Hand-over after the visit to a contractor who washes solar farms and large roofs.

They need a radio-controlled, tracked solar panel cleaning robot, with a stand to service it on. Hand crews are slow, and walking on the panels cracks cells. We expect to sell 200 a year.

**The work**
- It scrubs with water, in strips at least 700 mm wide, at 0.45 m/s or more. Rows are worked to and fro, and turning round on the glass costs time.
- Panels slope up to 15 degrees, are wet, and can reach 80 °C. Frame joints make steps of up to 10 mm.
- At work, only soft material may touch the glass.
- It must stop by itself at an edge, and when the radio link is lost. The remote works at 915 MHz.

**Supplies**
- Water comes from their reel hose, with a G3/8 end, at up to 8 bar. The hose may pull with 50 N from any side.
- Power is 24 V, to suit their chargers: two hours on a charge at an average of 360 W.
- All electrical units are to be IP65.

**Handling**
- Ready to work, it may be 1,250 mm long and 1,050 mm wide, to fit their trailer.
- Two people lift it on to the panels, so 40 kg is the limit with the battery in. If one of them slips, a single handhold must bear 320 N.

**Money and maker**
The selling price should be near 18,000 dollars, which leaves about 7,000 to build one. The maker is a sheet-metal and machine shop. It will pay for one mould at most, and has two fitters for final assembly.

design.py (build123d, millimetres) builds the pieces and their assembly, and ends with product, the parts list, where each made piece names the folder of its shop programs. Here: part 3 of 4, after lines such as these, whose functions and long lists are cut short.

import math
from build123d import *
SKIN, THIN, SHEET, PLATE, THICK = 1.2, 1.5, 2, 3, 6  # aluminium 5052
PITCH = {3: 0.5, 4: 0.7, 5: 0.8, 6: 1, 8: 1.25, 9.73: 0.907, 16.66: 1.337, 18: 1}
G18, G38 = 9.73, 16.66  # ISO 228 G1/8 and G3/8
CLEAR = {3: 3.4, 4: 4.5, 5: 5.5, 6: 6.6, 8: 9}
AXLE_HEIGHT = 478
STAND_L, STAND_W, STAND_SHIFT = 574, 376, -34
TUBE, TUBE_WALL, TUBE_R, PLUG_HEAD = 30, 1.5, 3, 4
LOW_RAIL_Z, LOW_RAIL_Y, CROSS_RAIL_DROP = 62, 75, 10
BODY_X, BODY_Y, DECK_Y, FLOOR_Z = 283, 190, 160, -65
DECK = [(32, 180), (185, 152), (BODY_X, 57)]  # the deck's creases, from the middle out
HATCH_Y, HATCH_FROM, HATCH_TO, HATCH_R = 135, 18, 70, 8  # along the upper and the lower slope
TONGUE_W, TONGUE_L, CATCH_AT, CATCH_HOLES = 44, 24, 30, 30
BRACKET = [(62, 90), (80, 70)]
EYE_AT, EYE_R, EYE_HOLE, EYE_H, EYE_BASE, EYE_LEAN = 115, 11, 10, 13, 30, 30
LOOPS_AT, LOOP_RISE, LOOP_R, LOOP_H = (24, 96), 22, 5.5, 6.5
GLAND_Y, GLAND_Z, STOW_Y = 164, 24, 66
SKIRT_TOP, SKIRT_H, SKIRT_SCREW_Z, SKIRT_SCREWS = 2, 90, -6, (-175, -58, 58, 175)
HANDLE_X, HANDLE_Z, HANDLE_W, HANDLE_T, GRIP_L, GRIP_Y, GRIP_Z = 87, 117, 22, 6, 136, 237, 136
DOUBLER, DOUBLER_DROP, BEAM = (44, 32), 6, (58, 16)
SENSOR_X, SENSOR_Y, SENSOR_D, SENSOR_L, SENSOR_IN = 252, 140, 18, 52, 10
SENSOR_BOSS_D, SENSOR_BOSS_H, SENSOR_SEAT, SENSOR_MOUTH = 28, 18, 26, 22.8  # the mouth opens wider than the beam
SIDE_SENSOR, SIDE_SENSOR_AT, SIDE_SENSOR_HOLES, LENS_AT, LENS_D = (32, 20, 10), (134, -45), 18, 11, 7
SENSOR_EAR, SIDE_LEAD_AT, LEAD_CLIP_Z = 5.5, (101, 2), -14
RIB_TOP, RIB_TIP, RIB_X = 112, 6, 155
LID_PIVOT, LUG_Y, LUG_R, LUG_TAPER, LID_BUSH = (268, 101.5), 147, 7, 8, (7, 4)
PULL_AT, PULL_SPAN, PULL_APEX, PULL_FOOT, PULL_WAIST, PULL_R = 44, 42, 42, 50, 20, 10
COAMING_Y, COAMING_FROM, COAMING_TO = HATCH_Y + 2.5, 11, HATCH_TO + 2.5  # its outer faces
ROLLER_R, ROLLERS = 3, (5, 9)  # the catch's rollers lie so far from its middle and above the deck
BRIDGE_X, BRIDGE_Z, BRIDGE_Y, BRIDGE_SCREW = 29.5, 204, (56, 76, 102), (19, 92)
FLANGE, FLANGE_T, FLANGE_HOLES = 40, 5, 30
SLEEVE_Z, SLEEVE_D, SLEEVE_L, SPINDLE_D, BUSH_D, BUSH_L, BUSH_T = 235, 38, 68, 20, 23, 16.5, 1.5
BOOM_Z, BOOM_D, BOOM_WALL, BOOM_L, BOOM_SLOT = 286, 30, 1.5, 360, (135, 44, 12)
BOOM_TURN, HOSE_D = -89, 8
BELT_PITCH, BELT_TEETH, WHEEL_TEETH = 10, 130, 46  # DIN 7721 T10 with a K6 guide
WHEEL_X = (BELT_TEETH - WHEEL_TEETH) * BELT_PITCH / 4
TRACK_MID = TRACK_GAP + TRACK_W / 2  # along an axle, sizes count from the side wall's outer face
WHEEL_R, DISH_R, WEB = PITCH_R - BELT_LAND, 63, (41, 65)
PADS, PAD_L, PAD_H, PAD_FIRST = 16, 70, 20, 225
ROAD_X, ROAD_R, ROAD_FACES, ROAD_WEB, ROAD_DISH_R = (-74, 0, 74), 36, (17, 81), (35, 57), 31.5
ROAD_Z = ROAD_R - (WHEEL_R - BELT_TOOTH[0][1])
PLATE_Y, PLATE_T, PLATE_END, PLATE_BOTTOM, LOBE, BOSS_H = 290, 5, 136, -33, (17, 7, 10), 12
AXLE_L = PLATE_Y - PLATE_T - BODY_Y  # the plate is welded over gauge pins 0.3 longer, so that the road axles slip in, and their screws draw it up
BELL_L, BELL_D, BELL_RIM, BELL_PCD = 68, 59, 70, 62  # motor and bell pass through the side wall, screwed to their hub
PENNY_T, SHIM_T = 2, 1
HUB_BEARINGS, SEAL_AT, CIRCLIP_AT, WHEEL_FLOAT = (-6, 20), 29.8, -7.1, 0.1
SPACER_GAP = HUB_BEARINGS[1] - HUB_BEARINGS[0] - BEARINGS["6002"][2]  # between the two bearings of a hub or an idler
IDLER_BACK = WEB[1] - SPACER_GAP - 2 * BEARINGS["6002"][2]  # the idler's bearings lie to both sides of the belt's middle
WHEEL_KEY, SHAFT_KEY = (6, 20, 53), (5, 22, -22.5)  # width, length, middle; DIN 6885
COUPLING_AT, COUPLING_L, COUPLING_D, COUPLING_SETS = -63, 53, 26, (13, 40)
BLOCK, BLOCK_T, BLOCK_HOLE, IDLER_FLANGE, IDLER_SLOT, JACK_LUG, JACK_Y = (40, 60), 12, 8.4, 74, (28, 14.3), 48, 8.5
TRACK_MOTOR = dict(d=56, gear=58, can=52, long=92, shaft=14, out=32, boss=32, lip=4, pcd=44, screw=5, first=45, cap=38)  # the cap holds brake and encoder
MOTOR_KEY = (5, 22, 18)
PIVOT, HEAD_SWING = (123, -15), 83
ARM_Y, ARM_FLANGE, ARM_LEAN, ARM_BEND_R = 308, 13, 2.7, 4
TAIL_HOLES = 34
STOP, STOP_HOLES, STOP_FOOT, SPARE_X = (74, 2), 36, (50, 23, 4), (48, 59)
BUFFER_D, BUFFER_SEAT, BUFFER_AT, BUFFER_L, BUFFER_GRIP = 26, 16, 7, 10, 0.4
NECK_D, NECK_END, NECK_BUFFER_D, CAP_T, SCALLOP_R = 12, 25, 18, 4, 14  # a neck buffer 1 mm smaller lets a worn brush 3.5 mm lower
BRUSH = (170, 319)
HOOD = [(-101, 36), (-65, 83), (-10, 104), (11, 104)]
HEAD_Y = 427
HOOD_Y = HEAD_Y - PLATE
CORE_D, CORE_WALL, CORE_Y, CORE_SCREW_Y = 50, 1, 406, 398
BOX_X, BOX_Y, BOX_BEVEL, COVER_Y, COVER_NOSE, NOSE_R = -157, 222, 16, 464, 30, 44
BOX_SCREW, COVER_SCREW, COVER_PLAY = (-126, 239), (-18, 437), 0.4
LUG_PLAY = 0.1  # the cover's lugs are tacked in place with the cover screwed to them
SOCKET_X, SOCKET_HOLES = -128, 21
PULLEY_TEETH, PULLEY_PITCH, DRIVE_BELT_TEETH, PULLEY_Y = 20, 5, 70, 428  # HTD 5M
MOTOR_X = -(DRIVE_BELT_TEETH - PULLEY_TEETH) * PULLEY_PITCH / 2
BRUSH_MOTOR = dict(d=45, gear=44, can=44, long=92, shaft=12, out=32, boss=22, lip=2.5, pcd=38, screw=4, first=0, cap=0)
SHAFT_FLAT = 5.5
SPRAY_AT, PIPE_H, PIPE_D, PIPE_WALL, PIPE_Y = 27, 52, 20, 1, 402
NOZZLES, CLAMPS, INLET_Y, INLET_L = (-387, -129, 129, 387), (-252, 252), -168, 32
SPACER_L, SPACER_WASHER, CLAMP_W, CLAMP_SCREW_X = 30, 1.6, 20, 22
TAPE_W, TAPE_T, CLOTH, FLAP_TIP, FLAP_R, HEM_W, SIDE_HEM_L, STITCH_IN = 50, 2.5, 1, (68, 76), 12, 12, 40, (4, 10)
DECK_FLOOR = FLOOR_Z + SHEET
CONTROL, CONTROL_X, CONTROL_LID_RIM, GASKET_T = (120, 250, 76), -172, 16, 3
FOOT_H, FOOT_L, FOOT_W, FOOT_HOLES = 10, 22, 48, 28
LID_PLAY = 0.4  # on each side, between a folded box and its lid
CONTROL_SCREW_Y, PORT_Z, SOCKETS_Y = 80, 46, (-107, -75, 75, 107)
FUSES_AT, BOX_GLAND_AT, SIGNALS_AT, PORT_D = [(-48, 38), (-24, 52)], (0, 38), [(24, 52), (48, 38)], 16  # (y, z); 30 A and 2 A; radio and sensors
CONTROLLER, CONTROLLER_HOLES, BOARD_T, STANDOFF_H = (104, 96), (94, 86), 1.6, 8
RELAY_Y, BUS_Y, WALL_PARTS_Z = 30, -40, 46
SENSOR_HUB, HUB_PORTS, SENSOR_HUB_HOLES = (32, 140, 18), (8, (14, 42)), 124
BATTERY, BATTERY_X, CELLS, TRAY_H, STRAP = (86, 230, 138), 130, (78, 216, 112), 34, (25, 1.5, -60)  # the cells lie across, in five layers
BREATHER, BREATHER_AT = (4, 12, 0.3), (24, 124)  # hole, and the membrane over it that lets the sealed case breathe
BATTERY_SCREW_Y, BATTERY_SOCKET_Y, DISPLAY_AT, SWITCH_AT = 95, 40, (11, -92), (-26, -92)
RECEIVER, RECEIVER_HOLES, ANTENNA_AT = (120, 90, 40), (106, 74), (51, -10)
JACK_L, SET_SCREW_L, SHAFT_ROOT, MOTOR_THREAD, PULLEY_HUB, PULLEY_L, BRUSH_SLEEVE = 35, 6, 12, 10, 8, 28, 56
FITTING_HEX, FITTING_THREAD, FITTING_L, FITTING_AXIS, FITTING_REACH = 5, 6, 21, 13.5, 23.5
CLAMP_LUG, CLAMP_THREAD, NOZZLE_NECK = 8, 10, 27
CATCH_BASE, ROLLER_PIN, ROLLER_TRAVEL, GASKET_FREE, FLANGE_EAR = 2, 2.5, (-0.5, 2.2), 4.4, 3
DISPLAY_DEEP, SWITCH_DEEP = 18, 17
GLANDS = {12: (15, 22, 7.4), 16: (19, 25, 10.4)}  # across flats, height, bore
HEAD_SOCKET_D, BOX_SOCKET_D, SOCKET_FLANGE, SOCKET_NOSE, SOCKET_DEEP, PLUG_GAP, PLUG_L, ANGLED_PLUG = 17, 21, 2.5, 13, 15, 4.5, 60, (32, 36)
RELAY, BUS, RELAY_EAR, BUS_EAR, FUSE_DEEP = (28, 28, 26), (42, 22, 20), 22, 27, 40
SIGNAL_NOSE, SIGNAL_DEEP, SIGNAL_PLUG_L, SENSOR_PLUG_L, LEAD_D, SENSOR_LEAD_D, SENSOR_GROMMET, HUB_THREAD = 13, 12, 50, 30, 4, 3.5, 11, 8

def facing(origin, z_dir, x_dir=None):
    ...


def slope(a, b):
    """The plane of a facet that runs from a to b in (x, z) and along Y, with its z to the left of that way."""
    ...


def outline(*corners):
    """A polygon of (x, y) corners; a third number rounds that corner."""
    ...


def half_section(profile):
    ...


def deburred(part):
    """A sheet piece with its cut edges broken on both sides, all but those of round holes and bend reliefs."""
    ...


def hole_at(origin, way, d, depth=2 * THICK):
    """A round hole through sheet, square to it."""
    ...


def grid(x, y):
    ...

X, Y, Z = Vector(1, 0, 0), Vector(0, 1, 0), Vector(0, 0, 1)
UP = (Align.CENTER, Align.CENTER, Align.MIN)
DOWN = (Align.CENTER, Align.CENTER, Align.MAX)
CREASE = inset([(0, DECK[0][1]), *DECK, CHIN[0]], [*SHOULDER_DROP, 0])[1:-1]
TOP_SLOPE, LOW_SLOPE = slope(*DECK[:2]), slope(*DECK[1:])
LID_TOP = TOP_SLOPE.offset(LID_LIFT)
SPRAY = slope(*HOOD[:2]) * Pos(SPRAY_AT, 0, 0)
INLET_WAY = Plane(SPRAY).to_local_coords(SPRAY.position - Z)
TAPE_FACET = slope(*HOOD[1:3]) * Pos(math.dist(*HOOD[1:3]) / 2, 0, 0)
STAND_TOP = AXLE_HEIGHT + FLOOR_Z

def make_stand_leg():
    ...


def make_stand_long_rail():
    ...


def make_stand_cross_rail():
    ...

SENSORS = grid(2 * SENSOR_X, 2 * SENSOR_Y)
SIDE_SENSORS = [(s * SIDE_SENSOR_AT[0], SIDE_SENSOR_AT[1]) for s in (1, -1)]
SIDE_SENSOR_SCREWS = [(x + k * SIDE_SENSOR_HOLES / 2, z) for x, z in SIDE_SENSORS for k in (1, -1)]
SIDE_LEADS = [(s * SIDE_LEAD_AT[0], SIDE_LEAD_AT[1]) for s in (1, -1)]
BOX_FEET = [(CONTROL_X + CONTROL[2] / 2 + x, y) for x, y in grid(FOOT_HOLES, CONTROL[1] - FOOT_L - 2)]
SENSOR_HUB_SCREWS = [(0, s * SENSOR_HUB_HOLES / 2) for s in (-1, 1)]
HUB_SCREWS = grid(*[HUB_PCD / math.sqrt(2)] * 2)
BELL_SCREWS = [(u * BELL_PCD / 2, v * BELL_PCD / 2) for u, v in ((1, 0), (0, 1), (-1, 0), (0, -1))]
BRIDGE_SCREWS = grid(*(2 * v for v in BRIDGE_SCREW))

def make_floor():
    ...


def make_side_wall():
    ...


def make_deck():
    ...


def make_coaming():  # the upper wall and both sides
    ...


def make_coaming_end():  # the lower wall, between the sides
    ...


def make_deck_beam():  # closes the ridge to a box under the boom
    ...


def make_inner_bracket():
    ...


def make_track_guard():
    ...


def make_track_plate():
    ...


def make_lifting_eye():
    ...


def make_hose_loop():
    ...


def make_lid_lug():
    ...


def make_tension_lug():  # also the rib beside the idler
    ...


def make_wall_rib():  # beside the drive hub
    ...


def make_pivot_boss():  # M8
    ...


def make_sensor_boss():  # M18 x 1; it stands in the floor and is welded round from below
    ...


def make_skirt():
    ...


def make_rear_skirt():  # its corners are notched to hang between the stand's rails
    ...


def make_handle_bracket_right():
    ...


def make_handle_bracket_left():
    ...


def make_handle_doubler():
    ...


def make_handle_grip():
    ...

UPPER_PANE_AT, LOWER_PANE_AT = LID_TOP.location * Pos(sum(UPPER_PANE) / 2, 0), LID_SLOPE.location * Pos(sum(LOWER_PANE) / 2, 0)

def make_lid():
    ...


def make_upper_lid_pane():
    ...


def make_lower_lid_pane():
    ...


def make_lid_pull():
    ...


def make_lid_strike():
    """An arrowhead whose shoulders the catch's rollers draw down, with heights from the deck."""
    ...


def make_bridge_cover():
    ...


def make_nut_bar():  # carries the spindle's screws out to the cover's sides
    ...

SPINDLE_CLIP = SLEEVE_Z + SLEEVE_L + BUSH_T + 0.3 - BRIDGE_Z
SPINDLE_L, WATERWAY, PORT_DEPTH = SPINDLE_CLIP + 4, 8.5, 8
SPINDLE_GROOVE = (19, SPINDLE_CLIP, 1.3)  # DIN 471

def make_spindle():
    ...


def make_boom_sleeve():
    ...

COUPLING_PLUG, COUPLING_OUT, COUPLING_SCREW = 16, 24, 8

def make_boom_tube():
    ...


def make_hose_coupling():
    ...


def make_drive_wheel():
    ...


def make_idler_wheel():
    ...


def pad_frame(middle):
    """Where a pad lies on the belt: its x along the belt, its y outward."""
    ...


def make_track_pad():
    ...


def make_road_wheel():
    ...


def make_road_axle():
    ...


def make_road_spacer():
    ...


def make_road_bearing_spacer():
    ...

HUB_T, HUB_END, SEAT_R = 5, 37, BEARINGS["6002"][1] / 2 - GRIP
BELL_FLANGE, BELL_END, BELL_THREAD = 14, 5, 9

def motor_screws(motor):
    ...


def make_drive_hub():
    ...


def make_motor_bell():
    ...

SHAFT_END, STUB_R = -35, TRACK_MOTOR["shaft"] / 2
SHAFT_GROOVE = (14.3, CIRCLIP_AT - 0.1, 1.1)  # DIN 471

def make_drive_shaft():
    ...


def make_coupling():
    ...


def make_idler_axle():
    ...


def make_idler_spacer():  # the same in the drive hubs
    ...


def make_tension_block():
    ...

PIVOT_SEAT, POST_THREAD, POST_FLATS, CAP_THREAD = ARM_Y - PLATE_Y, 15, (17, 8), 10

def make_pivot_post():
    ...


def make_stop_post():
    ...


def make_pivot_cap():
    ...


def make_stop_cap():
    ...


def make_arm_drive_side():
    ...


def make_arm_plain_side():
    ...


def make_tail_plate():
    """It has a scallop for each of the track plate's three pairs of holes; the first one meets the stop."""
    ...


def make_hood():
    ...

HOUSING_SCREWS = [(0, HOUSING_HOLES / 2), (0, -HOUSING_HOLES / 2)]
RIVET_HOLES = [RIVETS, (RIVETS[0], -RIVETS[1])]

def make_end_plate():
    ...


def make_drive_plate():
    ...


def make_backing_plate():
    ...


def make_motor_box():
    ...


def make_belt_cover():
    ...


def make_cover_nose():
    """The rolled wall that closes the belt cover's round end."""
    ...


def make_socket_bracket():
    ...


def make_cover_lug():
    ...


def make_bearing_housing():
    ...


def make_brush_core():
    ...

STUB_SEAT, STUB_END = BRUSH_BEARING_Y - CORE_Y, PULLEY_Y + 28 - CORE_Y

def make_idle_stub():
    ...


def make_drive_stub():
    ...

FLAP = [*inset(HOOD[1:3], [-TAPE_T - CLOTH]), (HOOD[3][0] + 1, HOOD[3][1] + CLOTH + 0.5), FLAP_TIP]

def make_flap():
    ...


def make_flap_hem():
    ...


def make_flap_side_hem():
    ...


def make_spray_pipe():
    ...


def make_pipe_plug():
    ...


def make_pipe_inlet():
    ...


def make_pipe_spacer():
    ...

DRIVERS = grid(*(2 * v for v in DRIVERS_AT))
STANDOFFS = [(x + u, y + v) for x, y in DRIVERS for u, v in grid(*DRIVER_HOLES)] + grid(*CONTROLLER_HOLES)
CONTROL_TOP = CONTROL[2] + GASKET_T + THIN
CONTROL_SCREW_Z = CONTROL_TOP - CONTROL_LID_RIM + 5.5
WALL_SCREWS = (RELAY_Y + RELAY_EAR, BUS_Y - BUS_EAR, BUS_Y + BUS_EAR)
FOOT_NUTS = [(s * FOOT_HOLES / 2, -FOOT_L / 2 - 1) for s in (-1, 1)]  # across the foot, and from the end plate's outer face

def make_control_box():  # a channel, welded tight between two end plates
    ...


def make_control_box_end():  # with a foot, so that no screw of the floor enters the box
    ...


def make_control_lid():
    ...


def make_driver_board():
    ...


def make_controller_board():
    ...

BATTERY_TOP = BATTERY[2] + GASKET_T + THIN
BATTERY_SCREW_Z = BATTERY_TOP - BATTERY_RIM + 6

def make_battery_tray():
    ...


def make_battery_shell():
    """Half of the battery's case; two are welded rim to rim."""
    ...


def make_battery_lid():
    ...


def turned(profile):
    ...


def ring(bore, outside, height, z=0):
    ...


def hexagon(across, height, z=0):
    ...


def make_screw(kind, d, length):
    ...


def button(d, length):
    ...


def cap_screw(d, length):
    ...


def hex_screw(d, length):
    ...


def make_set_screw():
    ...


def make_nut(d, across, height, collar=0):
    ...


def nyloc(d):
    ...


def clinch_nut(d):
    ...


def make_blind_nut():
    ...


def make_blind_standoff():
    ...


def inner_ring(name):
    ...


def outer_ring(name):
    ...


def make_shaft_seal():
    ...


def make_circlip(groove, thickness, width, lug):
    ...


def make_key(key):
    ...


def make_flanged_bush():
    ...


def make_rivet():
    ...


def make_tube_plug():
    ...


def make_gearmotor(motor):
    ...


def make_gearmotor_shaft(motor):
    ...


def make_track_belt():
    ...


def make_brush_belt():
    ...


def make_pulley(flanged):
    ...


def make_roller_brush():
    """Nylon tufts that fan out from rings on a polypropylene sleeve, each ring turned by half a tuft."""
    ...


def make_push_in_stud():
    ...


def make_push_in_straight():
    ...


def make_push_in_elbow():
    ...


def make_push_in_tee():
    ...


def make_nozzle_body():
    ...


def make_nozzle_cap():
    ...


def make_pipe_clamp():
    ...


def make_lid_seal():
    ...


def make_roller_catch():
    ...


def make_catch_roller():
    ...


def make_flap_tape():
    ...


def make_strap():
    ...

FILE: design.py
def block(length, width, height, r=2, holes=(), d=CLEAR[4], flange=None):
    """The housing of an electric unit, with a screw flange (length, width) if it has one."""
    with BuildPart() as unit_:
        with BuildSketch():
            RectangleRounded(length, width, r)
        extrude(amount=height)
        if flange:
            with BuildSketch():
                with Locations(tuple(sum(v) / len(holes) / 2 for v in zip(*holes))):
                    RectangleRounded(*flange, r)
            extrude(amount=FLANGE_EAR)
        if holes:
            with Locations(*holes):
                Hole(d / 2)
    return unit_.part


def make_display():
    with BuildPart() as display:
        Box(48, 29, 2, align=UP)
        with Locations((0, 0, 2)):  # the window in its bezel
            Box(38, 21, 0.8, align=DOWN, mode=Mode.SUBTRACT)
        Box(45, 26, DISPLAY_DEEP, align=DOWN)
        with Locations((0, 0, -THIN)):
            Box(46.4, 8, 1.5, align=DOWN)
    return display.part


def make_rocker_switch():
    with BuildPart() as switch:
        Box(21, 15, 2, align=UP)
        extrude(Plane.XZ * outline((-8.3, 2), (8.3, 2), (8.3, 5), (-8.3, 3)), 5, both=True)
        Box(19, 12.7, 11, align=DOWN)
        with Locations((0, 0, -THIN)):
            Box(20.2, 5, 1.5, align=DOWN)
        with Locations((-3.5, 0, 0), (3.5, 0, 0)):
            Box(0.8, 4.8, SWITCH_DEEP, align=DOWN)
    return switch.part


def make_grommet(lead, hole, t):
    rim = hole / 2 + 1.5
    return turned([(lead / 2, 1.3), (rim, 1.3, 0.5), (rim, 0), (hole / 2, 0), (hole / 2, -t), (rim, -t), (rim, -t - 1.3, 0.5), (lead / 2, -t - 1.3)])


def make_breather():
    with BuildPart() as patch:
        Cylinder(BREATHER[1] / 2, BREATHER[2], align=UP)
    return patch.part


def make_cable_clip():
    with BuildPart() as clip:
        Box(16, 16, 1.5, align=UP)
        extrude(Plane.YZ * outline((-6, 1), (-6, 10, 2), (6, 10), (6, 8.5), (-4.5, 8.5, 1), (-4.5, 1)), 6, both=True)
    return clip.part


# ================================================================ bought: electrics
def make_gland(d):
    across, height, bore = GLANDS[d]
    with BuildPart() as gland:
        add(hexagon(across, 3.5))
        revolve(half_section([(0, -8), (d / 2, -8, 0.7), (d / 2, 5.5), (0.55 * across, 5.5), (0.55 * across, height - 5), (0.4 * across, height), (0, height)]))
        Hole(bore / 2)
    return gland.part


def make_box_socket():
    r = BOX_SOCKET_D / 2
    return turned([(0, -SOCKET_DEEP), (7, -SOCKET_DEEP), (7, -10), (r, -10, 0.5), (r, 0), (13, 0), (13, SOCKET_FLANGE), (r, SOCKET_FLANGE), (r, SOCKET_NOSE, 0.5), (0, SOCKET_NOSE)])


def make_plug_nut(d, outside):
    with BuildPart() as nut:
        revolve(half_section([(d / 2, PLUG_GAP), (outside / 2, PLUG_GAP, 0.6), (outside / 2, SOCKET_NOSE + 6, 1), (d / 2, SOCKET_NOSE + 6)]))
        with PolarLocations(outside / 2 + 0.7, 10):
            Cylinder(1.5, SOCKET_NOSE + 6, align=UP, mode=Mode.SUBTRACT)
    return nut.part


def make_straight_plug():
    r = BOX_SOCKET_D / 2 - 0.05
    return turned([(0, SOCKET_NOSE), (r, SOCKET_NOSE), (r, SOCKET_NOSE + 6), (11.5, SOCKET_NOSE + 6), (11.5, PLUG_L - 16), (9.5, PLUG_L - 14), (9.5, PLUG_L, 2), (0, PLUG_L)])


def make_angled_plug(d):
    neck, body = d / 2 - 0.05, d / 2 + 0.5
    with BuildPart() as plug:
        revolve(half_section([(0, SOCKET_NOSE), (neck, SOCKET_NOSE), (neck, SOCKET_NOSE + 6), (body, SOCKET_NOSE + 6), (body, ANGLED_PLUG[0] + 9.5, 4), (0, ANGLED_PLUG[0] + 9.5)]))
        add(facing((0, 0, ANGLED_PLUG[0]), X) * turned([(0, 0), (8, 0), (8, 18), (10, 18), (10, 27), (6, 27), (6, ANGLED_PLUG[1]), (0, ANGLED_PLUG[1])]))
        with Locations((ANGLED_PLUG[1] - 4, 0, ANGLED_PLUG[0])):
            Box(6, 22, 9)  # cable clamp
    return plug.part


def make_flanged_socket():
    with BuildPart() as socket:
        with BuildSketch():
            RectangleRounded(SOCKET_HOLES + 7, SOCKET_HOLES + 7, 3)
            with Locations(*grid(SOCKET_HOLES, SOCKET_HOLES)):
                Circle(CLEAR[3] / 2, mode=Mode.SUBTRACT)
        extrude(amount=SOCKET_FLANGE)
        revolve(half_section([(0, -SOCKET_DEEP), (6, -SOCKET_DEEP), (6, -10), (9.5, -10, 0.5), (9.5, 0), (8.5, 0), (8.5, SOCKET_NOSE, 0.5), (0, SOCKET_NOSE)]))
    return socket.part


def make_gap_sensor():
    return turned([(0, 0), (SENSOR_D / 2, 0, 0.6), (SENSOR_D / 2, SENSOR_L - 10), (8, SENSOR_L - 10), (8, SENSOR_L, 2), (0, SENSOR_L)])


def make_side_sensor():
    """It lies on either flat side, looks along -Y, and has its lead at the -X end."""
    length, width, thick = SIDE_SENSOR
    with BuildPart() as sensor:
        with BuildSketch():
            RectangleRounded(length, width, 1.5)
            with Locations((SIDE_SENSOR_HOLES / 2, 0), (-SIDE_SENSOR_HOLES / 2, 0)):
                Circle(CLEAR[3] / 2, mode=Mode.SUBTRACT)
        extrude(amount=thick / 2, both=True)
        hole_at((LENS_AT, -width / 2, 0), Y, LENS_D, 1)
    return sensor.part


HUB_SOCKETS = [spot for y in HUB_PORTS[1] for spot in grid(2 * HUB_PORTS[0], 2 * y)]


def make_sensor_hub():
    with BuildPart() as hub:
        add(block(*SENSOR_HUB, r=4))
        for x, y in HUB_SOCKETS:
            hole_at((x, y, SENSOR_HUB[2]), Z, 8, 2 * HUB_THREAD)
        for x, y in SENSOR_HUB_SCREWS:
            hole_at((x, y, 0), Z, 4, 2 * MOTOR_THREAD)
    return hub.part


def make_sensor_plug():
    return turned([(0, 1 - HUB_THREAD), (4, 1 - HUB_THREAD, 0.5), (4, 0), (5, 0), (5, 9), (4.5, 9), (4.5, SENSOR_PLUG_L - 8), (3, SENSOR_PLUG_L), (0, SENSOR_PLUG_L)])


def make_signal_socket():
    r = PORT_D / 2
    return turned([(0, -SIGNAL_DEEP), (r, -SIGNAL_DEEP, 0.7), (r, 0), (10, 0), (10, SOCKET_FLANGE), (6, SOCKET_FLANGE), (6, SIGNAL_NOSE, 0.5), (0, SIGNAL_NOSE)])


def make_signal_plug():
    return turned([(0, SIGNAL_NOSE), (6, SIGNAL_NOSE), (6, PLUG_GAP), (7.5, PLUG_GAP, 0.5), (7.5, SIGNAL_NOSE + 5), (6.5, SIGNAL_NOSE + 5), (6.5, SIGNAL_PLUG_L - 12), (4.5, SIGNAL_PLUG_L), (0, SIGNAL_PLUG_L)])


def make_fuse_holder():
    r = PORT_D / 2
    return turned([(0, -FUSE_DEEP), (6, -FUSE_DEEP), (6, -12), (r, -12, 0.7), (r, 0), (10.5, 0), (10.5, 3), (9, 3), (9, 16, 1.5), (0, 16)])


def make_receiver():
    with BuildPart() as receiver:
        add(block(*RECEIVER, r=6))
        with Locations(*[(x, 0, 0) for x in range(-45, 46, 10)]):
            Box(2, RECEIVER[1] - 30, 1, align=UP, mode=Mode.SUBTRACT)  # grooves in the lid
        for x, y in grid(*RECEIVER_HOLES):
            hole_at((x, y, 0), Z, 4, 20)
        hole_at((ANTENNA_AT[0], -ANTENNA_AT[1], 0), Z, 6.35, 12)
    return receiver.part


def make_antenna():
    return turned([(0, -5), (6.35 / 2, -5), (6.35 / 2, 0), (4, 0), (4, 14), (3, 18), (2.5, 55, 1), (0, 55)])


def make_gasket(box):
    with BuildPart() as gasket:
        Box(*box[:2], GASKET_FREE, align=DOWN)
        chamfer(gasket.faces().sort_by(Axis.Z)[-1].edges(), 1.4)
        Box(box[0] - 12, box[1] - 12, GASKET_FREE, align=DOWN, mode=Mode.SUBTRACT)
    return gasket.part


# ================================================================ places
ROBOT, HERE, FLIP = Pos(0, 0, AXLE_HEIGHT), Location(), Rot(180, 0, 0)
HALVES, SIDES, ENDS = (HERE, Rot(0, 0, 180)), ("left", "right"), ("front", "rear")
HEAD, BOOM = Pos(BRUSH[0], 0, BRUSH[1]), Pos(0, 0, BOOM_Z) * Rot(0, 0, BOOM_TURN)
CONTROL_AT, TRAY_AT = Pos(CONTROL_X, 0, DECK_FLOOR + FOOT_H + CONTROL[0] / 2) * Rot(0, 90, 0), Pos(BATTERY_X, 0, DECK_FLOOR)
PLACES = {}

def once(name, piece, *spots):
    """The copies of a piece at these spots of the robot."""
    PLACES[name] = [ROBOT * spot for spot in spots]
    return [place * piece for place in PLACES[name]]


def twice(name, piece, *spots):
    """The same, and again half a turn further."""
    return once(name, piece, *[half * spot for half in HALVES for spot in spots])


def up(z):
    return Pos(0, 0, z)


def on(frames, z=0, spots=((0, 0),), turn=HERE):
    """The given spots at height z in each of the frames."""
    return [frame * Pos(x, y, z) * turn for frame in frames for x, y in spots]


def upright(y):
    """For a plate drawn in (x, z), with its first face at y and its thickness toward -Y."""
    return Plane.XZ.offset(-y).location


def axle(x, z=0):
    return facing((x, BODY_Y, z), Y, -Z)


def both_sides(x, y, z, x_dir=Z):
    return [facing((x, s * y, z), Y * s, x_dir) for s in (1, -1)]


def on_shoulder(along, rise, side):
    """A frame on the body's shoulder: x down the slope, z out of the sheet."""
    start, end = (Vector(x, side * BODY_Y, z) for x, z in CREASE[:2])
    way, ridge = (end - start).normalized(), Vector(DECK[0][0], side * DECK_Y, DECK[0][1]) - start
    upward = (ridge - way * ridge.dot(way)).normalized()
    return Plane(origin=start + way * along + upward * rise, x_dir=way, z_dir=upward.cross(way) * side)


def eye_spot(side):
    foot = on_shoulder(EYE_AT, PLATE, side)
    return facing(foot.origin, foot.x_dir.cross(foot.z_dir) * -side, foot.x_dir * -side) * Rot(-EYE_LEAN, 0, 0)


def loop_spot(along):
    foot = on_shoulder(along, LOOP_RISE, -1)
    return facing(foot.origin, foot.x_dir, foot.z_dir.cross(foot.x_dir))


def pad_spots():
    return [Pos(0, BODY_Y + TRACK_MID, 0) * upright(0) * pad_frame(PAD_FIRST + k * BELT_TEETH * BELT_PITCH / PADS).location for k in range(PADS)]


# ================================================================ helpers for the product's lists
def copies(*names, half=None):
    """The names of all copies of these pieces, or of those in one half of the robot."""
    found = []
    for name in names:
        count = len(PLACES[name])
        found += [f"{name}-{k + 1}" for k in range(count) if half is None or k // (count // 2) == half]
    return found


def joined(kind, *pairs):
    """Joins between the copies of two pieces, dealt out evenly."""
    joins = []
    for a, b in pairs:
        a, b = copies(a), copies(b)
        count = max(len(a), len(b))
        joins += [[a[k * len(a) // count], b[k * len(b) // count], kind] for k in range(count)]
    return joins


def listed(vector):
    return [round(v, 4) for v in vector]


def turned_by(place, way):
    return listed((place * Pos(way)).position - place.position)


def put(name, *moves, half=None, only=None, mate=None, hatch=None):
    """The steps that fit a piece, with its mate. Its way out is given in its own frame; with hatch, it goes on at that height to the nearer hatch and up."""
    steps = []
    for copy in copies(name, half=half)[only or slice(None)]:
        number = copy.rsplit("-", 1)[1]
        place = PLACES[name][int(number) - 1]
        path = [turned_by(place, move) for move in moves]
        if hatch is not None:
            at = sum(map(Vector, path), place.position)
            inward = [Z * (AXLE_HEIGHT + hatch - at.Z), Vector(math.copysign(BATTERY_X, at.X) - at.X, math.copysign(HATCH_Y / 2, at.Y) - at.Y, 0), Z * 300]
            path += [listed(move) for move in inward if move.length > 0.01]
        steps.append({"put": [copy] + [f"{mate}-{number}"] * bool(mate), "path": path})
    return steps


def wound(name, how, half=None):
    return [{"put": [copy], "in_place": how} for copy in copies(name, half=half)]


def unit_of(name, steps, *moves, half=0):
    """A group that is built aside and then fitted; its way out is given in the robot's frame."""
    return [{"group": name, "steps": steps}, {"put": [f"@{name}"], "path": [turned_by(HALVES[half], move) for move in moves]}]


def cable(d, finish, *points, frame=HERE):
    """A cable or hose through (point, direction) or (point, direction, body), given in a frame on the robot."""
    place = ROBOT * frame
    through = [[p[2] if len(p) > 2 else "frame", listed((place * Pos(p[0])).position), turned_by(place, Vector(p[1]).normalized())] for p in points]
    return {"d": d, "finish": finish, "through": through}


def made(material, finish, *names, **more):
    return {name: {"folder": name.lower().replace(" ", "_"), "material": material, "finish": finish, **more} for name in names}


def standard(size, *names):
    return {name: {"bought": size, **({} if "BEARING" in size else {"material": "stainless steel", "finish": "stainless steel"})} for name in names}


def bought(name, material, finish, grams, *threads, **more):
    return {"bought": name, "material": material, "finish": finish, "grams": grams, **({"threads": list(threads)} if threads else {}), **more}


def thread(d, start, end, male=False, pitch=None):
    ends = [listed(p if isinstance(p, (tuple, Vector)) else (0, 0, p)) for p in (start, end)]
    return {"male": male, "d": d, "pitch": pitch or PITCH[d], "from": ends[0], "to": ends[1]}


def tapped_at(spots, d, start, end):
    return [thread(d, (x, y, start), (x, y, end)) for x, y in spots]


if __name__ == "__main__":
    ground = Pos(STAND_SHIFT, 0, -AXLE_HEIGHT)
    legs, rail_z = grid(STAND_L - TUBE, STAND_W - TUBE), STAND_TOP - TUBE / 2
    drive, idler, roads = [axle(WHEEL_X)], [axle(-WHEEL_X)], [axle(x, ROAD_Z) for x in ROAD_X]
    track_motor, wheel_ends = on(drive, -BELL_L), [*on(drive, WEB[1] + WHEEL_FLOAT), *on(idler, WEB[1] + SHIM_T)]
    tension, rib = ([facing((x, BODY_Y - SHEET - JACK_Y, 0), X, Z)] for x in (JACK_LUG - WHEEL_X, RIB_X))
    idler_seats = [*on(idler, IDLER_BACK + 9, turn=FLIP), *on(idler, WEB[1] - 9)]
    road_seats = [road * seat for road in roads for seat in (up(ROAD_WEB[0] + 7) * FLIP, up(ROAD_WEB[1] - 7))]
    end_wall, handle = [Plane.YZ.offset(BODY_X).location], [facing((s * HANDLE_X, BODY_Y, HANDLE_Z), Y, X) for s in (-1, 1)]
    skirt_screws, gland = [(y, SKIRT_SCREW_Z) for y in SKIRT_SCREWS], [(GLAND_Y, GLAND_Z)]
    lid_pivots, catch = both_sides(LID_PIVOT[0], LUG_Y, LID_PIVOT[1]), [TOP_SLOPE.location * Pos(CATCH_AT, 0)]
    pivots, stops = both_sides(PIVOT[0], PLATE_Y, PIVOT[1]), both_sides(STOP[0], PLATE_Y, STOP[1])
    stubs, housings = [HEAD * spot for spot in both_sides(0, CORE_Y, 0, X)], [HEAD * spot * FLIP for spot in both_sides(0, HOOD_Y, 0)]
    brush_motor, socket = [HEAD * facing((MOTOR_X, HOOD_Y, 0), Y, X)], [HEAD * facing((SOCKET_X, BOX_Y, 0), -Y, -Z)]
    pulleys = [HEAD * facing((x, PULLEY_Y, 0), Y, X) for x in (MOTOR_X, 0)]
    set_screws = [facing(way * (r + SET_SCREW_L) + Z * (PULLEY_HUB / 2), way) for way, r in ((X, SHAFT_FLAT), (Y, BRUSH_MOTOR["shaft"] / 2))]
    catch_screws, socket_screws = [(0, -CATCH_HOLES / 2), (0, CATCH_HOLES / 2)], grid(SOCKET_HOLES, SOCKET_HOLES)
    cover_screws = [HEAD * facing((*spot, s * HOOD[0][1]), Z * s, X * s) for spot in (BOX_SCREW, COVER_SCREW) for s in (1, -1)]
    spray, pipe = [HEAD * SPRAY], [HEAD * SPRAY * up(PIPE_H)]
    nozzles, clamps = [(0, y) for y in NOZZLES], [(0, y) for y in CLAMPS]
    inlet = [pipe[0] * facing((0, INLET_Y, 0), INLET_WAY, Y.cross(INLET_WAY))]
    coupling, swivel = [BOOM * facing((BOOM_L, 0, 0), X, -Z)], up(BRIDGE_Z + SPINDLE_L) * Rot(0, 0, BOOM_TURN)
    on_top = lambda *spots: [CONTROL_AT * facing((-CONTROL[0] / 2, y, z), -X, Y) for y, z in spots]
    sockets, box_ends = on_top(*[(y, PORT_Z) for y in SOCKETS_Y]), [CONTROL_AT * up(CONTROL[2] / 2) * turn * Pos(0, CONTROL[1] / 2) for turn in (HERE, FLIP)]
    parts_wall = [CONTROL_AT * facing((CONTROL[0] / 2 - THIN, 0, WALL_PARTS_Z), -X, Y)]
    wall_screws = [(y, 0) for y in WALL_SCREWS]
    lid_screws = [CONTROL_AT * facing((x, y, CONTROL_SCREW_Z), X * math.copysign(1, x), Y) for x, y in grid(CONTROL[0], 2 * CONTROL_SCREW_Y)]
    battery, battery_top = TRAY_AT * up(THIN), [TRAY_AT * up(THIN + BATTERY_TOP)]
    battery_screws = [battery * facing((x, y, BATTERY_SCREW_Z), X * math.copysign(1, x), Y) for x, y in grid(BATTERY[0], 2 * BATTERY_SCREW_Y)]
    battery_socket, bracket = on(battery_top, 0, [(0, BATTERY_SOCKET_Y)]), [up(BRACKET[0][1])]
    side_y, breather = PLATE_Y + SIDE_SENSOR[2] / 2, facing((BREATHER_AT[0], BATTERY[1] / 2, BREATHER_AT[1]), Y)
    flap_edge = HEAD * slope(*FLAP[-2:]).location * Pos(math.dist(*FLAP[-2:]), 0)

    assembly = Compound(children=[
        # stand
        *once("Stand leg", make_stand_leg(), *on([ground], STAND_TOP / 2, legs)),  # Stand leg
        *once("Stand long rail", make_stand_long_rail(), *[ground * facing((0, s * y, z), X, -Z) for y, z in ((legs[1][1], rail_z), (LOW_RAIL_Y, LOW_RAIL_Z)) for s in (-1, 1)]),  # Stand long rail
        *once("Stand cross rail", make_stand_cross_rail(), *[ground * facing((x, 0, z), Y, -Z) for z in (rail_z - CROSS_RAIL_DROP, LOW_RAIL_Z) for x in (legs[0][0], legs[2][0])]),  # Stand cross rail
        *once("Tube plug", make_tube_plug(), *[ground * Pos(x, y, 0) * end for x, y in legs for end in (up(PLUG_HEAD) * FLIP, up(STAND_TOP - PLUG_HEAD))]),  # Tube plug
        # body
        *once("Floor", deburred(make_floor()), HERE),  # Floor
        *once("Sensor boss", make_sensor_boss(), *on([HERE], DECK_FLOOR, SENSORS)),  # Sensor boss
        *twice("Side wall", deburred(make_side_wall()), HERE),  # Side wall
        *once("Deck", deburred(make_deck()), HERE),  # Deck
        *twice("Coaming", make_coaming(), HERE),  # Coaming
        *twice("Coaming end", make_coaming_end(), LOW_SLOPE.location * facing((COAMING_TO, 0, 0), -X, Z)),  # Coaming end
        *once("Deck beam", make_deck_beam(), up(DECK[0][1] - SHEET - BEAM[1])),  # Deck beam
        *once("Inner bracket", make_inner_bracket(), HERE),  # Inner bracket
        *once("Battery tray", make_battery_tray(), TRAY_AT),  # Battery tray
        *twice("Track guard", make_track_guard(), Pos(0, BODY_Y, 0)),  # Track guard
        *twice("Track plate", make_track_plate(), upright(PLATE_Y)),  # Track plate
        *twice("Pivot boss", make_pivot_boss(), *on([upright(PLATE_Y)], PLATE_T, [PIVOT, (-PIVOT[0], PIVOT[1])])),  # Pivot boss
        *twice("Lifting eye", make_lifting_eye(), eye_spot(1), eye_spot(-1)),  # Lifting eye
        *twice("Hose loop", make_hose_loop(), *map(loop_spot, LOOPS_AT)),  # Hose loop
        *twice("Lid lug", make_lid_lug(), *[facing((LID_PIVOT[0], y, LID_PIVOT[1]), -Y, LOW_SLOPE.x_dir) for y in (LUG_Y + PLATE, -LUG_Y)]),  # Lid lug
        *twice("Tension lug", make_tension_lug(), *tension),  # Tension lug
        *twice("Wall rib", make_wall_rib(), *rib),  # Wall rib
        *twice("Skirt nut", clinch_nut(4), *on(end_wall, -SHEET, skirt_screws, FLIP)),  # Skirt nut
        *once("Skirt", make_skirt(), *end_wall),  # Skirt
        *once("Rear skirt", make_rear_skirt(), HALVES[1] * end_wall[0]),  # Rear skirt
        *twice("Skirt screw", button(4, 6), *on(end_wall, CLOTH, skirt_screws)),  # Skirt screw
        *twice("Body gland", make_gland(12), *on(end_wall, -SHEET, gland, FLIP)),  # Body gland
        *twice("Body gland nut", make_nut(12, 17, 5), *on(end_wall, 0, gland)),  # Body gland nut
        *twice("Cable clip", make_cable_clip(), *on(end_wall, 0, [(STOW_Y, GLAND_Z)])),  # Cable clip
        *twice("Handle doubler", make_handle_doubler(), *on(handle, -SHEET, turn=FLIP)),  # Handle doubler
        *twice("Handle bracket left", make_handle_bracket_left(), Pos(0, BODY_Y, HANDLE_Z)),  # Handle bracket left
        *twice("Handle bracket right", make_handle_bracket_right(), Pos(0, BODY_Y, HANDLE_Z)),  # Handle bracket right
        *twice("Handle grip", make_handle_grip(), facing((0, GRIP_Y, GRIP_Z), X, -Z)),  # Handle grip
        *twice("Handle screw", button(6, 16), *on(handle, HANDLE_T)),  # Handle screw
        # lids
        *twice("Lid", deburred(make_lid()), HERE),  # Lid
        *twice("Lid pull", make_lid_pull(), LID_TOP.location * Pos(PULL_AT, 0)),  # Lid pull
        *twice("Lid strike", make_lid_strike(), catch[0] * Plane.YZ.offset(-SHEET / 2).location),  # Lid strike
        *twice("Upper lid pane", make_upper_lid_pane(), UPPER_PANE_AT),  # Upper lid pane
        *twice("Lower lid pane", make_lower_lid_pane(), LOWER_PANE_AT),  # Lower lid pane
        *twice("Lid seal", make_lid_seal(), HERE),  # Lid seal
        *twice("Roller catch", make_roller_catch(), *catch),  # Roller catch
        *twice("Catch roller", make_catch_roller(), *[catch[0] * facing((0, s * ROLLERS[0], ROLLERS[1]), X, Y * s) for s in (1, -1)]),  # Catch roller
        *twice("Catch nut", clinch_nut(3), *on(catch, -SHEET, catch_screws, FLIP)),  # Catch nut
        *twice("Catch screw", button(3, 6), *on(catch, CATCH_BASE, catch_screws)),  # Catch screw
        *twice("Lid nut", clinch_nut(4), *on(lid_pivots, turn=FLIP)),  # Lid nut
        *twice("Lid bush", ring(4.3, *LID_BUSH), *on(lid_pivots, PLATE)),  # Lid bush
        *twice("Lid washer", ring(4.3, 9, 0.8), *on(lid_pivots, PLATE + LID_BUSH[1])),  # Lid washer
        *twice("Lid screw", button(4, 10), *on(lid_pivots, PLATE + LID_BUSH[1] + 0.8)),  # Lid screw
        # hose boom
        *once("Bridge nut", clinch_nut(4), *on([HERE], DECK[0][1] - SHEET, BRIDGE_SCREWS, FLIP)),  # Bridge nut
        *once("Bridge cover", make_bridge_cover(), HERE),  # Bridge cover
        *once("Bridge screw", cap_screw(4, 8), *on([HERE], DECK[0][1] + SHEET, BRIDGE_SCREWS)),  # Bridge screw
        *twice("Nut bar", make_nut_bar(), up(BRIDGE_Z - SHEET) * FLIP),  # Nut bar
        *once("Spindle", make_spindle(), up(BRIDGE_Z)),  # Spindle
        *once("Spindle screw", cap_screw(5, 14), *on([HERE], BRIDGE_Z + FLANGE_T, grid(FLANGE_HOLES, FLANGE_HOLES))),  # Spindle screw
        *once("Tee", make_push_in_tee(), up(BRIDGE_Z - SHEET) * FLIP),  # Tee
        *once("Boom sleeve", make_boom_sleeve(), up(SLEEVE_Z)),  # Boom sleeve
        *once("Boom bush", make_flanged_bush(), up(SLEEVE_Z), up(SLEEVE_Z + SLEEVE_L) * FLIP),  # Boom bush
        *once("Boom circlip", make_circlip(SPINDLE_GROOVE[0], 1.2, 2.6, 4), up(BRIDGE_Z + SPINDLE_CLIP)),  # Boom circlip
        *once("Boom tube", make_boom_tube(), BOOM),  # Boom tube
        *once("Hose coupling", make_hose_coupling(), *coupling),  # Hose coupling
        *once("Coupling screw with thread lock", button(3, 6), BOOM * Pos(BOOM_L - COUPLING_SCREW, 0, -BOOM_D / 2) * FLIP),  # Coupling screw with thread lock
        *once("Boom fitting", make_push_in_straight(), *on(coupling, -COUPLING_PLUG, turn=FLIP)),  # Boom fitting
        *once("Swivel stud", make_push_in_stud(), swivel),  # Swivel stud
        *once("Swivel elbow", make_push_in_elbow(), swivel),  # Swivel elbow
        # track drives
        *twice("Track motor", make_gearmotor(TRACK_MOTOR), *track_motor),  # Track motor
        *twice("Track motor shaft", make_gearmotor_shaft(TRACK_MOTOR), *track_motor),  # Track motor shaft
        *twice("Motor key", make_key(MOTOR_KEY), *track_motor),  # Motor key
        *twice("Motor bell", make_motor_bell(), *drive),  # Motor bell
        *twice("Track motor screw", cap_screw(5, 12), *on(track_motor, BELL_END, motor_screws(TRACK_MOTOR))),  # Track motor screw
        *twice("Coupling", make_coupling(), *on(drive, COUPLING_AT)),  # Coupling
        *twice("Coupling set screw", make_set_screw(), *[drive[0] * facing((0, STUB_R + SET_SCREW_L, COUPLING_AT + z), Y) for z in COUPLING_SETS]),  # Coupling set screw
        *twice("Drive hub", make_drive_hub(), *drive),  # Drive hub
        *twice("Bell screw", cap_screw(4, 12), *on(drive, HUB_T, BELL_SCREWS)),  # Bell screw
        *twice("Hub nut", clinch_nut(5), *on(drive, -SHEET, HUB_SCREWS, FLIP)),  # Hub nut
        *twice("Hub screw", cap_screw(5, 12), *on(drive, HUB_T, HUB_SCREWS)),  # Hub screw
        *twice("Hub bearing", outer_ring("6002"), *[drive[0] * up(z) for z in HUB_BEARINGS]),  # Hub bearing
        *twice("Hub bearing inner ring", inner_ring("6002"), *[drive[0] * up(z) for z in HUB_BEARINGS]),  # Hub bearing inner ring
        *twice("Hub spacer", make_idler_spacer(), *on(drive, HUB_BEARINGS[1] - SPACER_GAP)),  # Hub spacer
        *twice("Shaft seal", make_shaft_seal(), *on(drive, SEAL_AT + 7, turn=FLIP)),  # Shaft seal
        *twice("Drive shaft", make_drive_shaft(), *drive),  # Drive shaft
        *twice("Shaft circlip", make_circlip(SHAFT_GROOVE[0], 1, 2.2, 3.6), *on(drive, CIRCLIP_AT)),  # Shaft circlip
        *twice("Shaft key", make_key(SHAFT_KEY), *drive),  # Shaft key
        *twice("Wheel key", make_key(WHEEL_KEY), *[drive[0] * turn for turn in HALVES]),  # Wheel key
        *twice("Drive wheel", make_drive_wheel(), *drive),  # Drive wheel
        *twice("Wheel washer", ring(8.4, 40, PENNY_T), *wheel_ends),  # Wheel washer
        *twice("Wheel nut", nyloc(8), *on(wheel_ends, PENNY_T)),  # Wheel nut
        # idlers, road wheels and belts
        *twice("Idler axle", make_idler_axle(), *idler),  # Idler axle
        *twice("Tension block", make_tension_block(), *on(idler, -SHEET, turn=FLIP)),  # Tension block
        *twice("Idler screw", hex_screw(8, 25), *on(idler, -SHEET - BLOCK_T, turn=FLIP)),  # Idler screw
        *twice("Jack screw", hex_screw(6, JACK_L), *on(tension, BLOCK[1] / 2 - JACK_LUG + JACK_L)),  # Jack screw
        *twice("Jack nut", make_nut(6, 10, 5.2), *on(tension, THICK)),  # Jack nut
        *twice("Idler wheel", make_idler_wheel(), *idler),  # Idler wheel
        *twice("Idler bearing", outer_ring("6002"), *idler_seats),  # Idler bearing
        *twice("Idler bearing inner ring", inner_ring("6002"), *idler_seats),  # Idler bearing inner ring
        *twice("Idler spacer", make_idler_spacer(), *on(idler, IDLER_BACK + 9)),  # Idler spacer
        *twice("Idler shim", ring(15.1, 21, SHIM_T), *on(idler, WEB[1])),  # Idler shim
        *twice("Road axle", make_road_axle(), *roads),  # Road axle
        *twice("Road wheel", make_road_wheel(), *roads),  # Road wheel
        *twice("Road bearing", outer_ring("608"), *road_seats),  # Road bearing
        *twice("Road bearing inner ring", inner_ring("608"), *road_seats),  # Road bearing inner ring
        *twice("Road bearing spacer", make_road_bearing_spacer(), *on(roads, ROAD_WEB[0] + 7)),  # Road bearing spacer
        *twice("Road spacer", make_road_spacer(), *on(roads, ROAD_WEB[1])),  # Road spacer
        *twice("Road axle screw", button(5, 12), *on(roads, -SHEET, turn=FLIP), *on(roads, AXLE_L + PLATE_T)),  # Road axle screw
        *twice("Track belt", make_track_belt(), upright(BODY_Y + TRACK_MID)),  # Track belt
        *twice("Track pad", make_track_pad(), *pad_spots()),  # Track pad
        # head pivots and stops
        *twice("Pivot post", make_pivot_post(), *pivots),  # Pivot post
        *twice("Pivot bearing", outer_ring("6000"), *on(pivots, PIVOT_SEAT)),  # Pivot bearing
        *twice("Pivot bearing inner ring", inner_ring("6000"), *on(pivots, PIVOT_SEAT)),  # Pivot bearing inner ring
        *twice("Pivot cap", make_pivot_cap(), *on(pivots, PIVOT_SEAT + 8)),  # Pivot cap
        *twice("Pivot screw", make_screw("ISO10642", 5, 12), *on(pivots, PIVOT_SEAT + 8 + CAP_T)),  # Pivot screw
        *twice("Tail plate", make_tail_plate(), *[upright(y) * Pos(*PIVOT) for y in (ARM_Y + THICK, -ARM_Y)]),  # Tail plate
        *twice("Tail nut", clinch_nut(5), *on(pivots, PIVOT_SEAT - PLATE, grid(TAIL_HOLES, TAIL_HOLES), FLIP)),  # Tail nut
        *twice("Tail screw", button(5, 12), *on(pivots, PIVOT_SEAT + THICK, grid(TAIL_HOLES, TAIL_HOLES))),  # Tail screw
        *twice("Stop post", make_stop_post(), *stops),  # Stop post
        *twice("Stop post screw", button(5, 10), *on(stops, STOP_FOOT[2], [(STOP_HOLES / 2, 0), (-STOP_HOLES / 2, 0)])),  # Stop post screw
        *twice("Buffer", ring(BUFFER_SEAT - BUFFER_GRIP, BUFFER_D, BUFFER_L), *on(stops, BUFFER_AT)),  # Buffer
        *twice("Neck buffer", ring(NECK_D - BUFFER_GRIP, NECK_BUFFER_D, NECK_END - BUFFER_AT - BUFFER_L), *on(stops, BUFFER_AT + BUFFER_L)),  # Neck buffer
        *twice("Stop cap", make_stop_cap(), *on(stops, NECK_END)),  # Stop cap
        *twice("Stop screw", make_screw("ISO10642", 5, 12), *on(stops, NECK_END + CAP_T)),  # Stop screw
        # heads
        *twice("Hood", deburred(make_hood()), HEAD),  # Hood
        *twice("End plate", make_end_plate(), HEAD * upright(-HOOD_Y)),  # End plate
        *twice("Drive plate", make_drive_plate(), HEAD * upright(HEAD_Y)),  # Drive plate
        *twice("Arm drive side", deburred(make_arm_drive_side()), Pos(0, ARM_Y, 0)),  # Arm drive side
        *twice("Arm plain side", deburred(make_arm_plain_side()), Pos(0, -ARM_Y, 0)),  # Arm plain side
        *twice("Backing plate", make_backing_plate(), HEAD * upright(THIN - HOOD_Y)),  # Backing plate
        *twice("Rivet", make_rivet(), *on([HEAD * upright(-HEAD_Y)], 0, RIVET_HOLES)),  # Rivet
        *twice("Socket bracket", make_socket_bracket(), HEAD),  # Socket bracket
        *twice("Cover lug", make_cover_lug(), *on(cover_screws[2:], -THIN - LUG_PLAY - PLATE)),  # Cover lug
        *twice("Cover nut", clinch_nut(4), *on(cover_screws[:2], -THIN - COVER_PLAY - SHEET, turn=FLIP), *on(cover_screws[2:], -THIN - LUG_PLAY - PLATE, turn=FLIP)),  # Cover nut
        *twice("Motor box", deburred(make_motor_box()), HEAD),  # Motor box
        *twice("Belt cover", make_belt_cover(), HEAD),  # Belt cover
        *twice("Cover nose", make_cover_nose(), HEAD * facing((COVER_NOSE - NOSE_R, HEAD_Y, 0), Y, X)),  # Cover nose
        *twice("Cover screw with thread lock", button(4, 8), *cover_screws),  # Cover screw with thread lock
        *twice("Head socket", make_flanged_socket(), *socket),  # Head socket
        *twice("Socket nut", clinch_nut(3), *on(socket, -SHEET, socket_screws, FLIP)),  # Socket nut
        *twice("Socket screw", button(3, 6), *on(socket, SOCKET_FLANGE, socket_screws)),  # Socket screw
        *twice("Head plug", make_angled_plug(HEAD_SOCKET_D), *socket),  # Head plug
        *twice("Head plug nut", make_plug_nut(HEAD_SOCKET_D, 24), *socket),  # Head plug nut
        *twice("Flap tape", make_flap_tape(), HEAD * TAPE_FACET),  # Flap tape
        *twice("Flap", make_flap(), HEAD),  # Flap
        *twice("Flap hem", make_flap_hem(), flap_edge * Pos(-HEM_W / 2, 0, -2 * CLOTH)),  # Flap hem
        *twice("Flap side hem", make_flap_side_hem(), *on([flap_edge], -2 * CLOTH, [(-HEM_W - SIDE_HEM_L / 2, s * (HEAD_Y - HEM_W / 2)) for s in (1, -1)])),  # Flap side hem
        # brushes
        *twice("Brush core", make_brush_core(), HEAD * facing((0, 0, 0), Y, X)),  # Brush core
        *twice("Roller brush", make_roller_brush(), HEAD * facing((0, 0, 0), Y, X)),  # Roller brush
        *twice("Drive stub", make_drive_stub(), stubs[0]),  # Drive stub
        *twice("Idle stub", make_idle_stub(), stubs[1]),  # Idle stub
        *twice("Core screw", cap_screw(4, 8), *[HEAD * facing((x, y, 0), X * math.copysign(1, x), Y) for x, y in grid(CORE_D, 2 * CORE_SCREW_Y)]),  # Core screw
        *twice("Brush bearing", outer_ring("6002"), *on(stubs, STUB_SEAT)),  # Brush bearing
        *twice("Brush bearing inner ring", inner_ring("6002"), *on(stubs, STUB_SEAT)),  # Brush bearing inner ring
        *twice("Bearing housing", make_bearing_housing(), *housings),  # Bearing housing
        *twice("Housing screw with thread lock", cap_screw(6, 12), *on(housings, -PLATE, [(z, x) for x, z in HOUSING_SCREWS], FLIP)),  # Housing screw with thread lock
        *twice("Brush motor", make_gearmotor(BRUSH_MOTOR), *brush_motor),  # Brush motor
        *twice("Brush motor shaft", make_gearmotor_shaft(BRUSH_MOTOR), *brush_motor),  # Brush motor shaft
        *twice("Brush motor screw", button(4, 10), *on(brush_motor, PLATE, motor_screws(BRUSH_MOTOR))),  # Brush motor screw
        *twice("Motor pulley", make_pulley(False), pulleys[0]),  # Motor pulley
        *twice("Brush pulley", make_pulley(True), pulleys[1]),  # Brush pulley
        *twice("Set screw", make_set_screw(), *[pulley * spot for pulley in pulleys for spot in set_screws]),  # Set screw
        *twice("Brush belt", make_brush_belt(), HEAD * Pos(MOTOR_X / 2, 0, 0) * upright(PULLEY_Y + (PULLEY_HUB + PULLEY_L) / 2)),  # Brush belt
        # spray bars
        *twice("Spray pipe", make_spray_pipe(), *pipe),  # Spray pipe
        *twice("Pipe plug", make_pipe_plug(), *[pipe[0] * spot for spot in both_sides(0, PIPE_Y, 0)]),  # Pipe plug
        *twice("Pipe inlet", make_pipe_inlet(), *inlet),  # Pipe inlet
        *twice("Inlet fitting", make_push_in_straight(), *on(inlet, INLET_L)),  # Inlet fitting
        *twice("Nozzle body", make_nozzle_body(), *on(pipe, 0, nozzles)),  # Nozzle body
        *twice("Nozzle cap", make_nozzle_cap(), *on(pipe, 0, nozzles)),  # Nozzle cap
        *twice("Pipe clamp", make_pipe_clamp(), *on(pipe, 0, clamps)),  # Pipe clamp
        *twice("Clamp screw", button(4, 14), *on(pipe, CLAMP_LUG, [(CLAMP_SCREW_X, y) for y in NOZZLES + CLAMPS])),  # Clamp screw
        *twice("Pipe spacer", make_pipe_spacer(), *on(spray, 0, clamps)),  # Pipe spacer
        *twice("Spacer washer", ring(6.4, 18, SPACER_WASHER), *on(spray, -SKIN, clamps, FLIP)),  # Spacer washer
        *twice("Spacer screw", button(6, 40), *on(spray, -SKIN - SPACER_WASHER, clamps, FLIP)),  # Spacer screw
        # control box, radio and sensors
        *once("Control box", make_control_box(), CONTROL_AT),  # Control box
        *once("Control box end", make_control_box_end(), *box_ends),  # Control box end
        *once("Control box nut", clinch_nut(5), *[end * facing((CONTROL[0] / 2 + FOOT_H - THIN, y, z), -X) for end in box_ends for z, y in FOOT_NUTS]),  # Control box nut
        *once("Control box screw", button(5, 8), *on([HERE], FLOOR_Z, BOX_FEET, FLIP)),  # Control box screw
        *once("Standoff", make_blind_standoff(), *on([CONTROL_AT], 0, STANDOFFS)),  # Standoff

        *once("Driver board", make_driver_board(), *on([CONTROL_AT], STANDOFF_H, DRIVERS[::2]), *on([CONTROL_AT], STANDOFF_H, DRIVERS[1::2], HALVES[1])),  # Driver board
        *once("Controller board", make_controller_board(), CONTROL_AT * up(STANDOFF_H)),  # Controller board
        *once("Board screw", cap_screw(3, 5), *on([CONTROL_AT], STANDOFF_H + BOARD_T, STANDOFFS)),  # Board screw
        *once("Box socket", make_box_socket(), *sockets),  # Box socket
        *once("Box socket nut", make_nut(BOX_SOCKET_D, 26, 5), *on(sockets, -THIN, turn=FLIP)),  # Box socket nut
        *once("Box plug", make_straight_plug(), *sockets),  # Box plug
        *once("Box plug nut", make_plug_nut(BOX_SOCKET_D, 25), *sockets),  # Box plug nut
        *once("Box gland", make_gland(PORT_D), *on_top(BOX_GLAND_AT)),  # Box gland
        *once("Box gland nut", make_nut(PORT_D, 22, 5), *on(on_top(BOX_GLAND_AT), -THIN, turn=FLIP)),  # Box gland nut
        *once("Fuse holder", make_fuse_holder(), *on_top(FUSES_AT[0])),  # Fuse holder
        *once("Logic fuse holder", make_fuse_holder(), *on_top(FUSES_AT[1])),  # Logic fuse holder
        *once("Signal socket", make_signal_socket(), *on_top(SIGNALS_AT[1])),  # Signal socket
        *once("Signal plug", make_signal_plug(), *on_top(SIGNALS_AT[1])),  # Signal plug
        *once("Serial socket", make_signal_socket(), *on_top(SIGNALS_AT[0])),  # Serial socket
        *once("Serial plug", make_signal_plug(), *on_top(SIGNALS_AT[0])),  # Serial plug
        *once("Port nut", make_nut(PORT_D, 19, 4), *on(on_top(*FUSES_AT, *SIGNALS_AT), -THIN, turn=FLIP)),  # Port nut
        *once("Relay", block(*RELAY, holes=[(RELAY_EAR, 0)], flange=(RELAY_EAR + 12, 14)), *on(parts_wall, 0, [(RELAY_Y, 0)])),  # Relay
        *once("Terminal block", block(*BUS, holes=[(-BUS_EAR, 0), (BUS_EAR, 0)], flange=(2 * BUS_EAR + 11, BUS[1])), *on(parts_wall, 0, [(BUS_Y, 0)])),  # Terminal block
        *once("Wall screw", button(4, 10), *on(parts_wall, -THIN, wall_screws, FLIP)),  # Wall screw
        *once("Wall nut", nyloc(4), *on(parts_wall, FLANGE_EAR, wall_screws)),  # Wall nut
        *once("Control lid nut", make_blind_nut(), *on(lid_screws, -THIN, turn=FLIP)),  # Control lid nut
        *once("Control lid", make_control_lid(), CONTROL_AT * up(CONTROL_TOP)),  # Control lid
        *once("Control gasket", make_gasket(CONTROL), CONTROL_AT * up(CONTROL_TOP - THIN)),  # Control gasket
        *once("Control lid screw", button(4, 8), *on(lid_screws, THIN + LID_PLAY)),  # Control lid screw
        *once("Receiver", make_receiver(), *on(bracket, -THIN, turn=FLIP)),  # Receiver
        *once("Receiver screw", button(4, 10), *on(bracket, 0, grid(*RECEIVER_HOLES))),  # Receiver screw
        *once("Antenna", make_antenna(), *on(bracket, -THIN, [ANTENNA_AT])),  # Antenna
        *once("Gap sensor", make_gap_sensor(), *on([HERE], FLOOR_Z + SENSOR_IN, SENSORS)),  # Gap sensor
        *once("Sensor nut", make_nut(SENSOR_D, 24, 4), *on([HERE], DECK_FLOOR + SENSOR_BOSS_H, SENSORS, Rot(0, 0, 90))),  # Sensor nut
        *twice("Side sensor", make_side_sensor(), *[facing((x, side_y, z), Y * -math.copysign(1, x), X * math.copysign(1, x)) for x, z in SIDE_SENSORS]),  # Side sensor
        *twice("Side sensor screw", button(3, 16), *on([upright(PLATE_Y)], -SIDE_SENSOR[2], SIDE_SENSOR_SCREWS, FLIP)),  # Side sensor screw
        *twice("Lead clip", make_cable_clip(), *[facing((x, PLATE_Y - PLATE_T, LEAD_CLIP_Z), -Y, Z) for x, _ in SIDE_LEADS]),  # Lead clip
        *twice("Sensor grommet", make_grommet(SENSOR_LEAD_D, SENSOR_GROMMET, SHEET), *[axle(x, z) for x, z in SIDE_LEADS]),  # Sensor grommet
        *once("Sensor hub", make_sensor_hub(), up(DECK_FLOOR)),  # Sensor hub
        *once("Sensor hub screw", button(4, 10), *on([HERE], FLOOR_Z, SENSOR_HUB_SCREWS, FLIP)),  # Sensor hub screw
        *once("Sensor plug", make_sensor_plug(), *on([HERE], DECK_FLOOR + SENSOR_HUB[2], HUB_SOCKETS)),  # Sensor plug
        # battery
        *once("Battery shell", make_battery_shell(), battery * HALVES[1], battery),  # Battery shell
        *once("Breather", make_breather(), *[battery * half * breather for half in HALVES[::-1]]),  # Breather
        *once("Battery nut", clinch_nut(4), *on(battery_screws, -THIN, turn=FLIP)),  # Battery nut
        *once("Cell block", block(*CELLS, r=9), battery * up(THIN)),  # Cell block
        *once("Battery lid", make_battery_lid(), *battery_top),  # Battery lid
        *once("Battery gasket", make_gasket(BATTERY), *on(battery_top, -THIN)),  # Battery gasket
        *once("Battery screw", button(4, 6), *on(battery_screws, THIN + LID_PLAY)),  # Battery screw
        *once("Charge display", make_display(), *on(battery_top, 0, [DISPLAY_AT])),  # Charge display
        *once("Main switch", make_rocker_switch(), *on(battery_top, 0, [SWITCH_AT], Rot(0, 0, 90))),  # Main switch
        *once("Battery socket", make_box_socket(), *battery_socket),  # Battery socket
        *once("Battery socket nut", make_nut(BOX_SOCKET_D, 26, 5), *on(battery_socket, -THIN, turn=FLIP)),  # Battery socket nut
        *once("Supply plug", make_angled_plug(BOX_SOCKET_D), *on(battery_socket, turn=HALVES[1])),  # Supply plug
        *once("Supply plug nut", make_plug_nut(BOX_SOCKET_D, 25), *battery_socket),  # Supply plug nut
        *once("Battery strap", make_strap(), TRAY_AT * Pos(0, STRAP[2], 0)),  # Battery strap
    ])

    WHITE, ORANGE, SHEET_ALLOY, BAR_ALLOY, STAINLESS = "#e9e6dc paint", "#f26a1b paint", "aluminium 5052-H32", "aluminium 6061-T6", "stainless steel 303"
    TRACK_GEARMOTOR = "planetary gear motor 56 mm, 24 V 100 W, 47:1, 70 rpm, 10 N m, brushed and suppressed, with Hall encoder and a spring-applied 24 V brake of 0.5 N m under a sealed cap, IP65"
    BRUSH_GEARMOTOR = "planetary gear motor 45 mm, 24 V 80 W, 10:1, 300 rpm, 2 N m, brushed and suppressed, IP65"
    SWIVEL, CATCH = "rotary push-in elbow G1/8, 8 mm tube, 10 bar", "double roller catch with spring-loaded nylon rollers, 30 N"
    NOZZLE, STRAIGHT = "hinged nozzle body for 20 mm pipe, with O-ring, captive nut and a flat-fan tip in a bayonet cap, 1 l/min", "push-in pneumatic fitting G1/8, 8 mm tube, straight, 10 bar"
    HEAD_PLUG, BOX_PLUG = "circular cable plug, 2 poles, angled, 15 A, IP67", "circular cable plug SP21, 7 poles, 15 A, IP68"
    SUPPLY_PLUG = "circular cable plug SP21, 2 poles, angled, 30 A, IP68"
    port = thread(G18, 0, -FITTING_THREAD, True)
    jaw = thread(4, (CLAMP_SCREW_X, 0, -0.5), (CLAMP_SCREW_X, 0, -CLAMP_LUG))
